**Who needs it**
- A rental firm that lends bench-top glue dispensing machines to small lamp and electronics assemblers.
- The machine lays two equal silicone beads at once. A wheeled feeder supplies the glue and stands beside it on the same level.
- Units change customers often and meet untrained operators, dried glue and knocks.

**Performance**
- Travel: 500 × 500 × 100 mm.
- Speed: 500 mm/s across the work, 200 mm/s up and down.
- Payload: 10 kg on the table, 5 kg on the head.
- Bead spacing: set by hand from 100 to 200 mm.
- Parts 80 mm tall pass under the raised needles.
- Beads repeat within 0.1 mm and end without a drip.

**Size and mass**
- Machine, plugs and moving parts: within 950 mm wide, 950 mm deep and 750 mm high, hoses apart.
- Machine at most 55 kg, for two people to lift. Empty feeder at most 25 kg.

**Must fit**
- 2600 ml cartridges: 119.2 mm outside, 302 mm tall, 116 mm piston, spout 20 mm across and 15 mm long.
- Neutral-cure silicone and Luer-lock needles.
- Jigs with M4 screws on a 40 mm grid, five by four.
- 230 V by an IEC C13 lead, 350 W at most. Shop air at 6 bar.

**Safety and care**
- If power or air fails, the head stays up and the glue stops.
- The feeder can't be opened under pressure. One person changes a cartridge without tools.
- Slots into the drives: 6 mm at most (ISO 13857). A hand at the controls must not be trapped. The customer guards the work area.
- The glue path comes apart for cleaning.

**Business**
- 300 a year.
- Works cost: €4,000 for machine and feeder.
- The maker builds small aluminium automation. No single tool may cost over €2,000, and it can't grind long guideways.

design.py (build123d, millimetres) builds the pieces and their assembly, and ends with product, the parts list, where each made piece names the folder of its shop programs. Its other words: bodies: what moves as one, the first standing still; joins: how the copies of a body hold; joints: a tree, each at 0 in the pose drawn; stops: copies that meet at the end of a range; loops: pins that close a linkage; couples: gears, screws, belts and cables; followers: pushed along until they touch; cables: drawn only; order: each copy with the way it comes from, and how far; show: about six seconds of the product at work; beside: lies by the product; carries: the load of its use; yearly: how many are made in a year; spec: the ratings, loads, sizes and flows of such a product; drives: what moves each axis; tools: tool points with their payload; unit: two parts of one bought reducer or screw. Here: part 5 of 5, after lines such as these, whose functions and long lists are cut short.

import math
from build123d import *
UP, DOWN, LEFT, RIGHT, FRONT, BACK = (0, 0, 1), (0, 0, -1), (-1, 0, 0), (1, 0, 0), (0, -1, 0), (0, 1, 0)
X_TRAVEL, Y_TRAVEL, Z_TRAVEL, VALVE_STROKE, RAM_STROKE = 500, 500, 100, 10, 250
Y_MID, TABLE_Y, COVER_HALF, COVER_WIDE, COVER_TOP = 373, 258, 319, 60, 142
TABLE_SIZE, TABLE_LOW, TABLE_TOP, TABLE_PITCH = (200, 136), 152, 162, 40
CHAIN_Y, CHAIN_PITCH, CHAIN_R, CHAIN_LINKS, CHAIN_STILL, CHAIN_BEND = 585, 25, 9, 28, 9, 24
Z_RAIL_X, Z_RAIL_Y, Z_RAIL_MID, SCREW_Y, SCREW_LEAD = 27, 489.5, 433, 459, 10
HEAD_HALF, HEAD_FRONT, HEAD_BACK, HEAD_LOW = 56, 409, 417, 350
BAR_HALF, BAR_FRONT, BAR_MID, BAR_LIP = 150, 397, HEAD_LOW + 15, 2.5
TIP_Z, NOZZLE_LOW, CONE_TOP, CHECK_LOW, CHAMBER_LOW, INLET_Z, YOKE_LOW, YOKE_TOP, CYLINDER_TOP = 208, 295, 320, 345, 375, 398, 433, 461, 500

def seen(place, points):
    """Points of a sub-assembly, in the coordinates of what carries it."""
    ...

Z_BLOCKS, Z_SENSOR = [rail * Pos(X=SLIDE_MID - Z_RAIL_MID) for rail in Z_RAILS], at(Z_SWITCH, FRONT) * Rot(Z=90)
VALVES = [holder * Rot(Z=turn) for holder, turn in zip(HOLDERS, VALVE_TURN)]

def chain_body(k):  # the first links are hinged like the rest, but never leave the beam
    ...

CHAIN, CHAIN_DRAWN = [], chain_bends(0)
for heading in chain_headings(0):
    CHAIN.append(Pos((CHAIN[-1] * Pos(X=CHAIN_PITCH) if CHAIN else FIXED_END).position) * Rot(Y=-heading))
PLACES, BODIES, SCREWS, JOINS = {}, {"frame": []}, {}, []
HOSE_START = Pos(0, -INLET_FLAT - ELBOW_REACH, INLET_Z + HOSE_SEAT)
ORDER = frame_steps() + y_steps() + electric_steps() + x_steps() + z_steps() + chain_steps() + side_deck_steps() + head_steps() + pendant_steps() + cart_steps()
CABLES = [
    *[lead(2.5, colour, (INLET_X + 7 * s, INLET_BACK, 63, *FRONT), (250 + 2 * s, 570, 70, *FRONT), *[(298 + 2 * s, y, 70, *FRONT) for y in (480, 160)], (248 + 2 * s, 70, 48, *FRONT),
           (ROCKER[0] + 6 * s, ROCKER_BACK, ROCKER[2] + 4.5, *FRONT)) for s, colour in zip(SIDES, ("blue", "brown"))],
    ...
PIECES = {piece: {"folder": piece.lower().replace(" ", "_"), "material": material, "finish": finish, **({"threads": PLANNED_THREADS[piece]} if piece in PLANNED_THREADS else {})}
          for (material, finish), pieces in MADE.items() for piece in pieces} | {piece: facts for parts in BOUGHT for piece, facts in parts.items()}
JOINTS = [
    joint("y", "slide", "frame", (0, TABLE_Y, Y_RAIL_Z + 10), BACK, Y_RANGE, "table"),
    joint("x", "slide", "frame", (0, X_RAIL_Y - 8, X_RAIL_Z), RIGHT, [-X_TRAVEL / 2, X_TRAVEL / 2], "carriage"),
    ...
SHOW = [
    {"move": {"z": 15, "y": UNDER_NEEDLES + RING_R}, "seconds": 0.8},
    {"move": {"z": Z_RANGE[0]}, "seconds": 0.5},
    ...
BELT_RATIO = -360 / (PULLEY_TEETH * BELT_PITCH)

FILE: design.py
product = {
    "name": "Desktop dual-head glue dispensing robot with feed cart",
    "yearly": 300,
    "pieces": PIECES,
    "bodies": BODIES,
    "joins": JOINS + [["Coupling-1", "Ball screw-1", "clamp"], ["Cartridge-1", "Tank bottom-1", "rests"], ["Gauge bezel-1", "Gauge-1", "crimp"], ["Relief cap-1", "Relief valve-1", "press"]],
    "joints": JOINTS,
    "stops": [{"joint": "lid", "at": 90, "between": ["Hinge arm-1", "Hinge lug-1"]}],
    "loops": [{"between": [chain_body(CHAIN_STILL), "frame"], "at": list(CHAIN[CHAIN_STILL].position), "axis": BACK}],
    "couples": [*[{"follows": f"{axis} rotor", "drive": axis, "ratio": BELT_RATIO, "between": [f"Pulley-{k}", f"Belt clamp-{k}"], "belt": f"Belt-{k}"} for k, axis in enumerate("yx", 1)],
                *[{"follows": f"{axis} idler", "drive": f"{axis} rotor", "between": [f"Idler-{k}", f"Pulley-{k}"], "belt": f"Belt-{k}"} for k, axis in enumerate("yx", 1)],
                {"follows": "z rotor", "drive": "z", "ratio": -360 / SCREW_LEAD, "between": ["Ball screw-1", "Ball nut-1"], "unit": True}],
    "followers": [{"joint": "cartridge piston", "between": ["Cartridge piston-1", "Push plate-1"], "toward": -1}],  # ram and tank air push it down, and it stays there when the ram rises
    "drives": [*[{"joint": axis, "by": [f"Stepper stator-{k}", f"Stepper rotor-{k}"], "rated": 80, "peak": 130, "speed": 500} for k, axis in enumerate("yx", 1)],
               {"joint": "z", "by": ["Z stepper stator-1", "Z stepper rotor-1"], "rated": 250, "peak": 650, "speed": 200, "brake": True},
               *[{"joint": f"{name} valve", "by": [f"Valve cylinder-{k}", f"Valve piston-{k}"], "rated": 160, "peak": 240, "speed": 100} for k, name in enumerate(("left", "right"), 1)],
               {"joint": "ram", "by": ["Ram barrel-1", "Ram rod-1"], "rated": 320, "peak": 480, "speed": 50}],
    # The head's payload hangs on the cross bar; the points that work are the two needle tips below it
    "tools": [{"on": "Cross bar-1", "at": [0, BAR_FRONT, HEAD_LOW + 5], "payload_kg": 5}, {"on": "Table-1", "at": [0, TABLE_Y, TABLE_TOP], "payload_kg": 10}],
    "cables": CABLES,
    "order": ORDER,
    "show": SHOW,
    "carries": [{"on": ["Table-1"], "newtons": 100}],
    "beside": ["Platform-1"],  # the cart rolls on its own castors, and only hoses and leads tie it to the robot
    "spec": {"grams": 67000,
             "volts": 230, "watts": 350,
             "loads": [{"in": "Tank tube-1", "bar": 7}],  # the relief valve's setting; the tank works at 6 bar at most, and the ram adds half a bar to the glue
             "flows": [*[{"of": "silicone glue", "bar": 6.5, "in": seen(valve * HOSE_START, [(0, 0, 15)])[0], "out": seen(valve, [(0, 0, TIP_Z + 2)])[0],
                          "open": {f"{name} valve": VALVE_STROKE}, "shut": {f"{name} valve": 0}, "bore": 1} for name, valve in zip(("left", "right"), VALVES)]]},
}
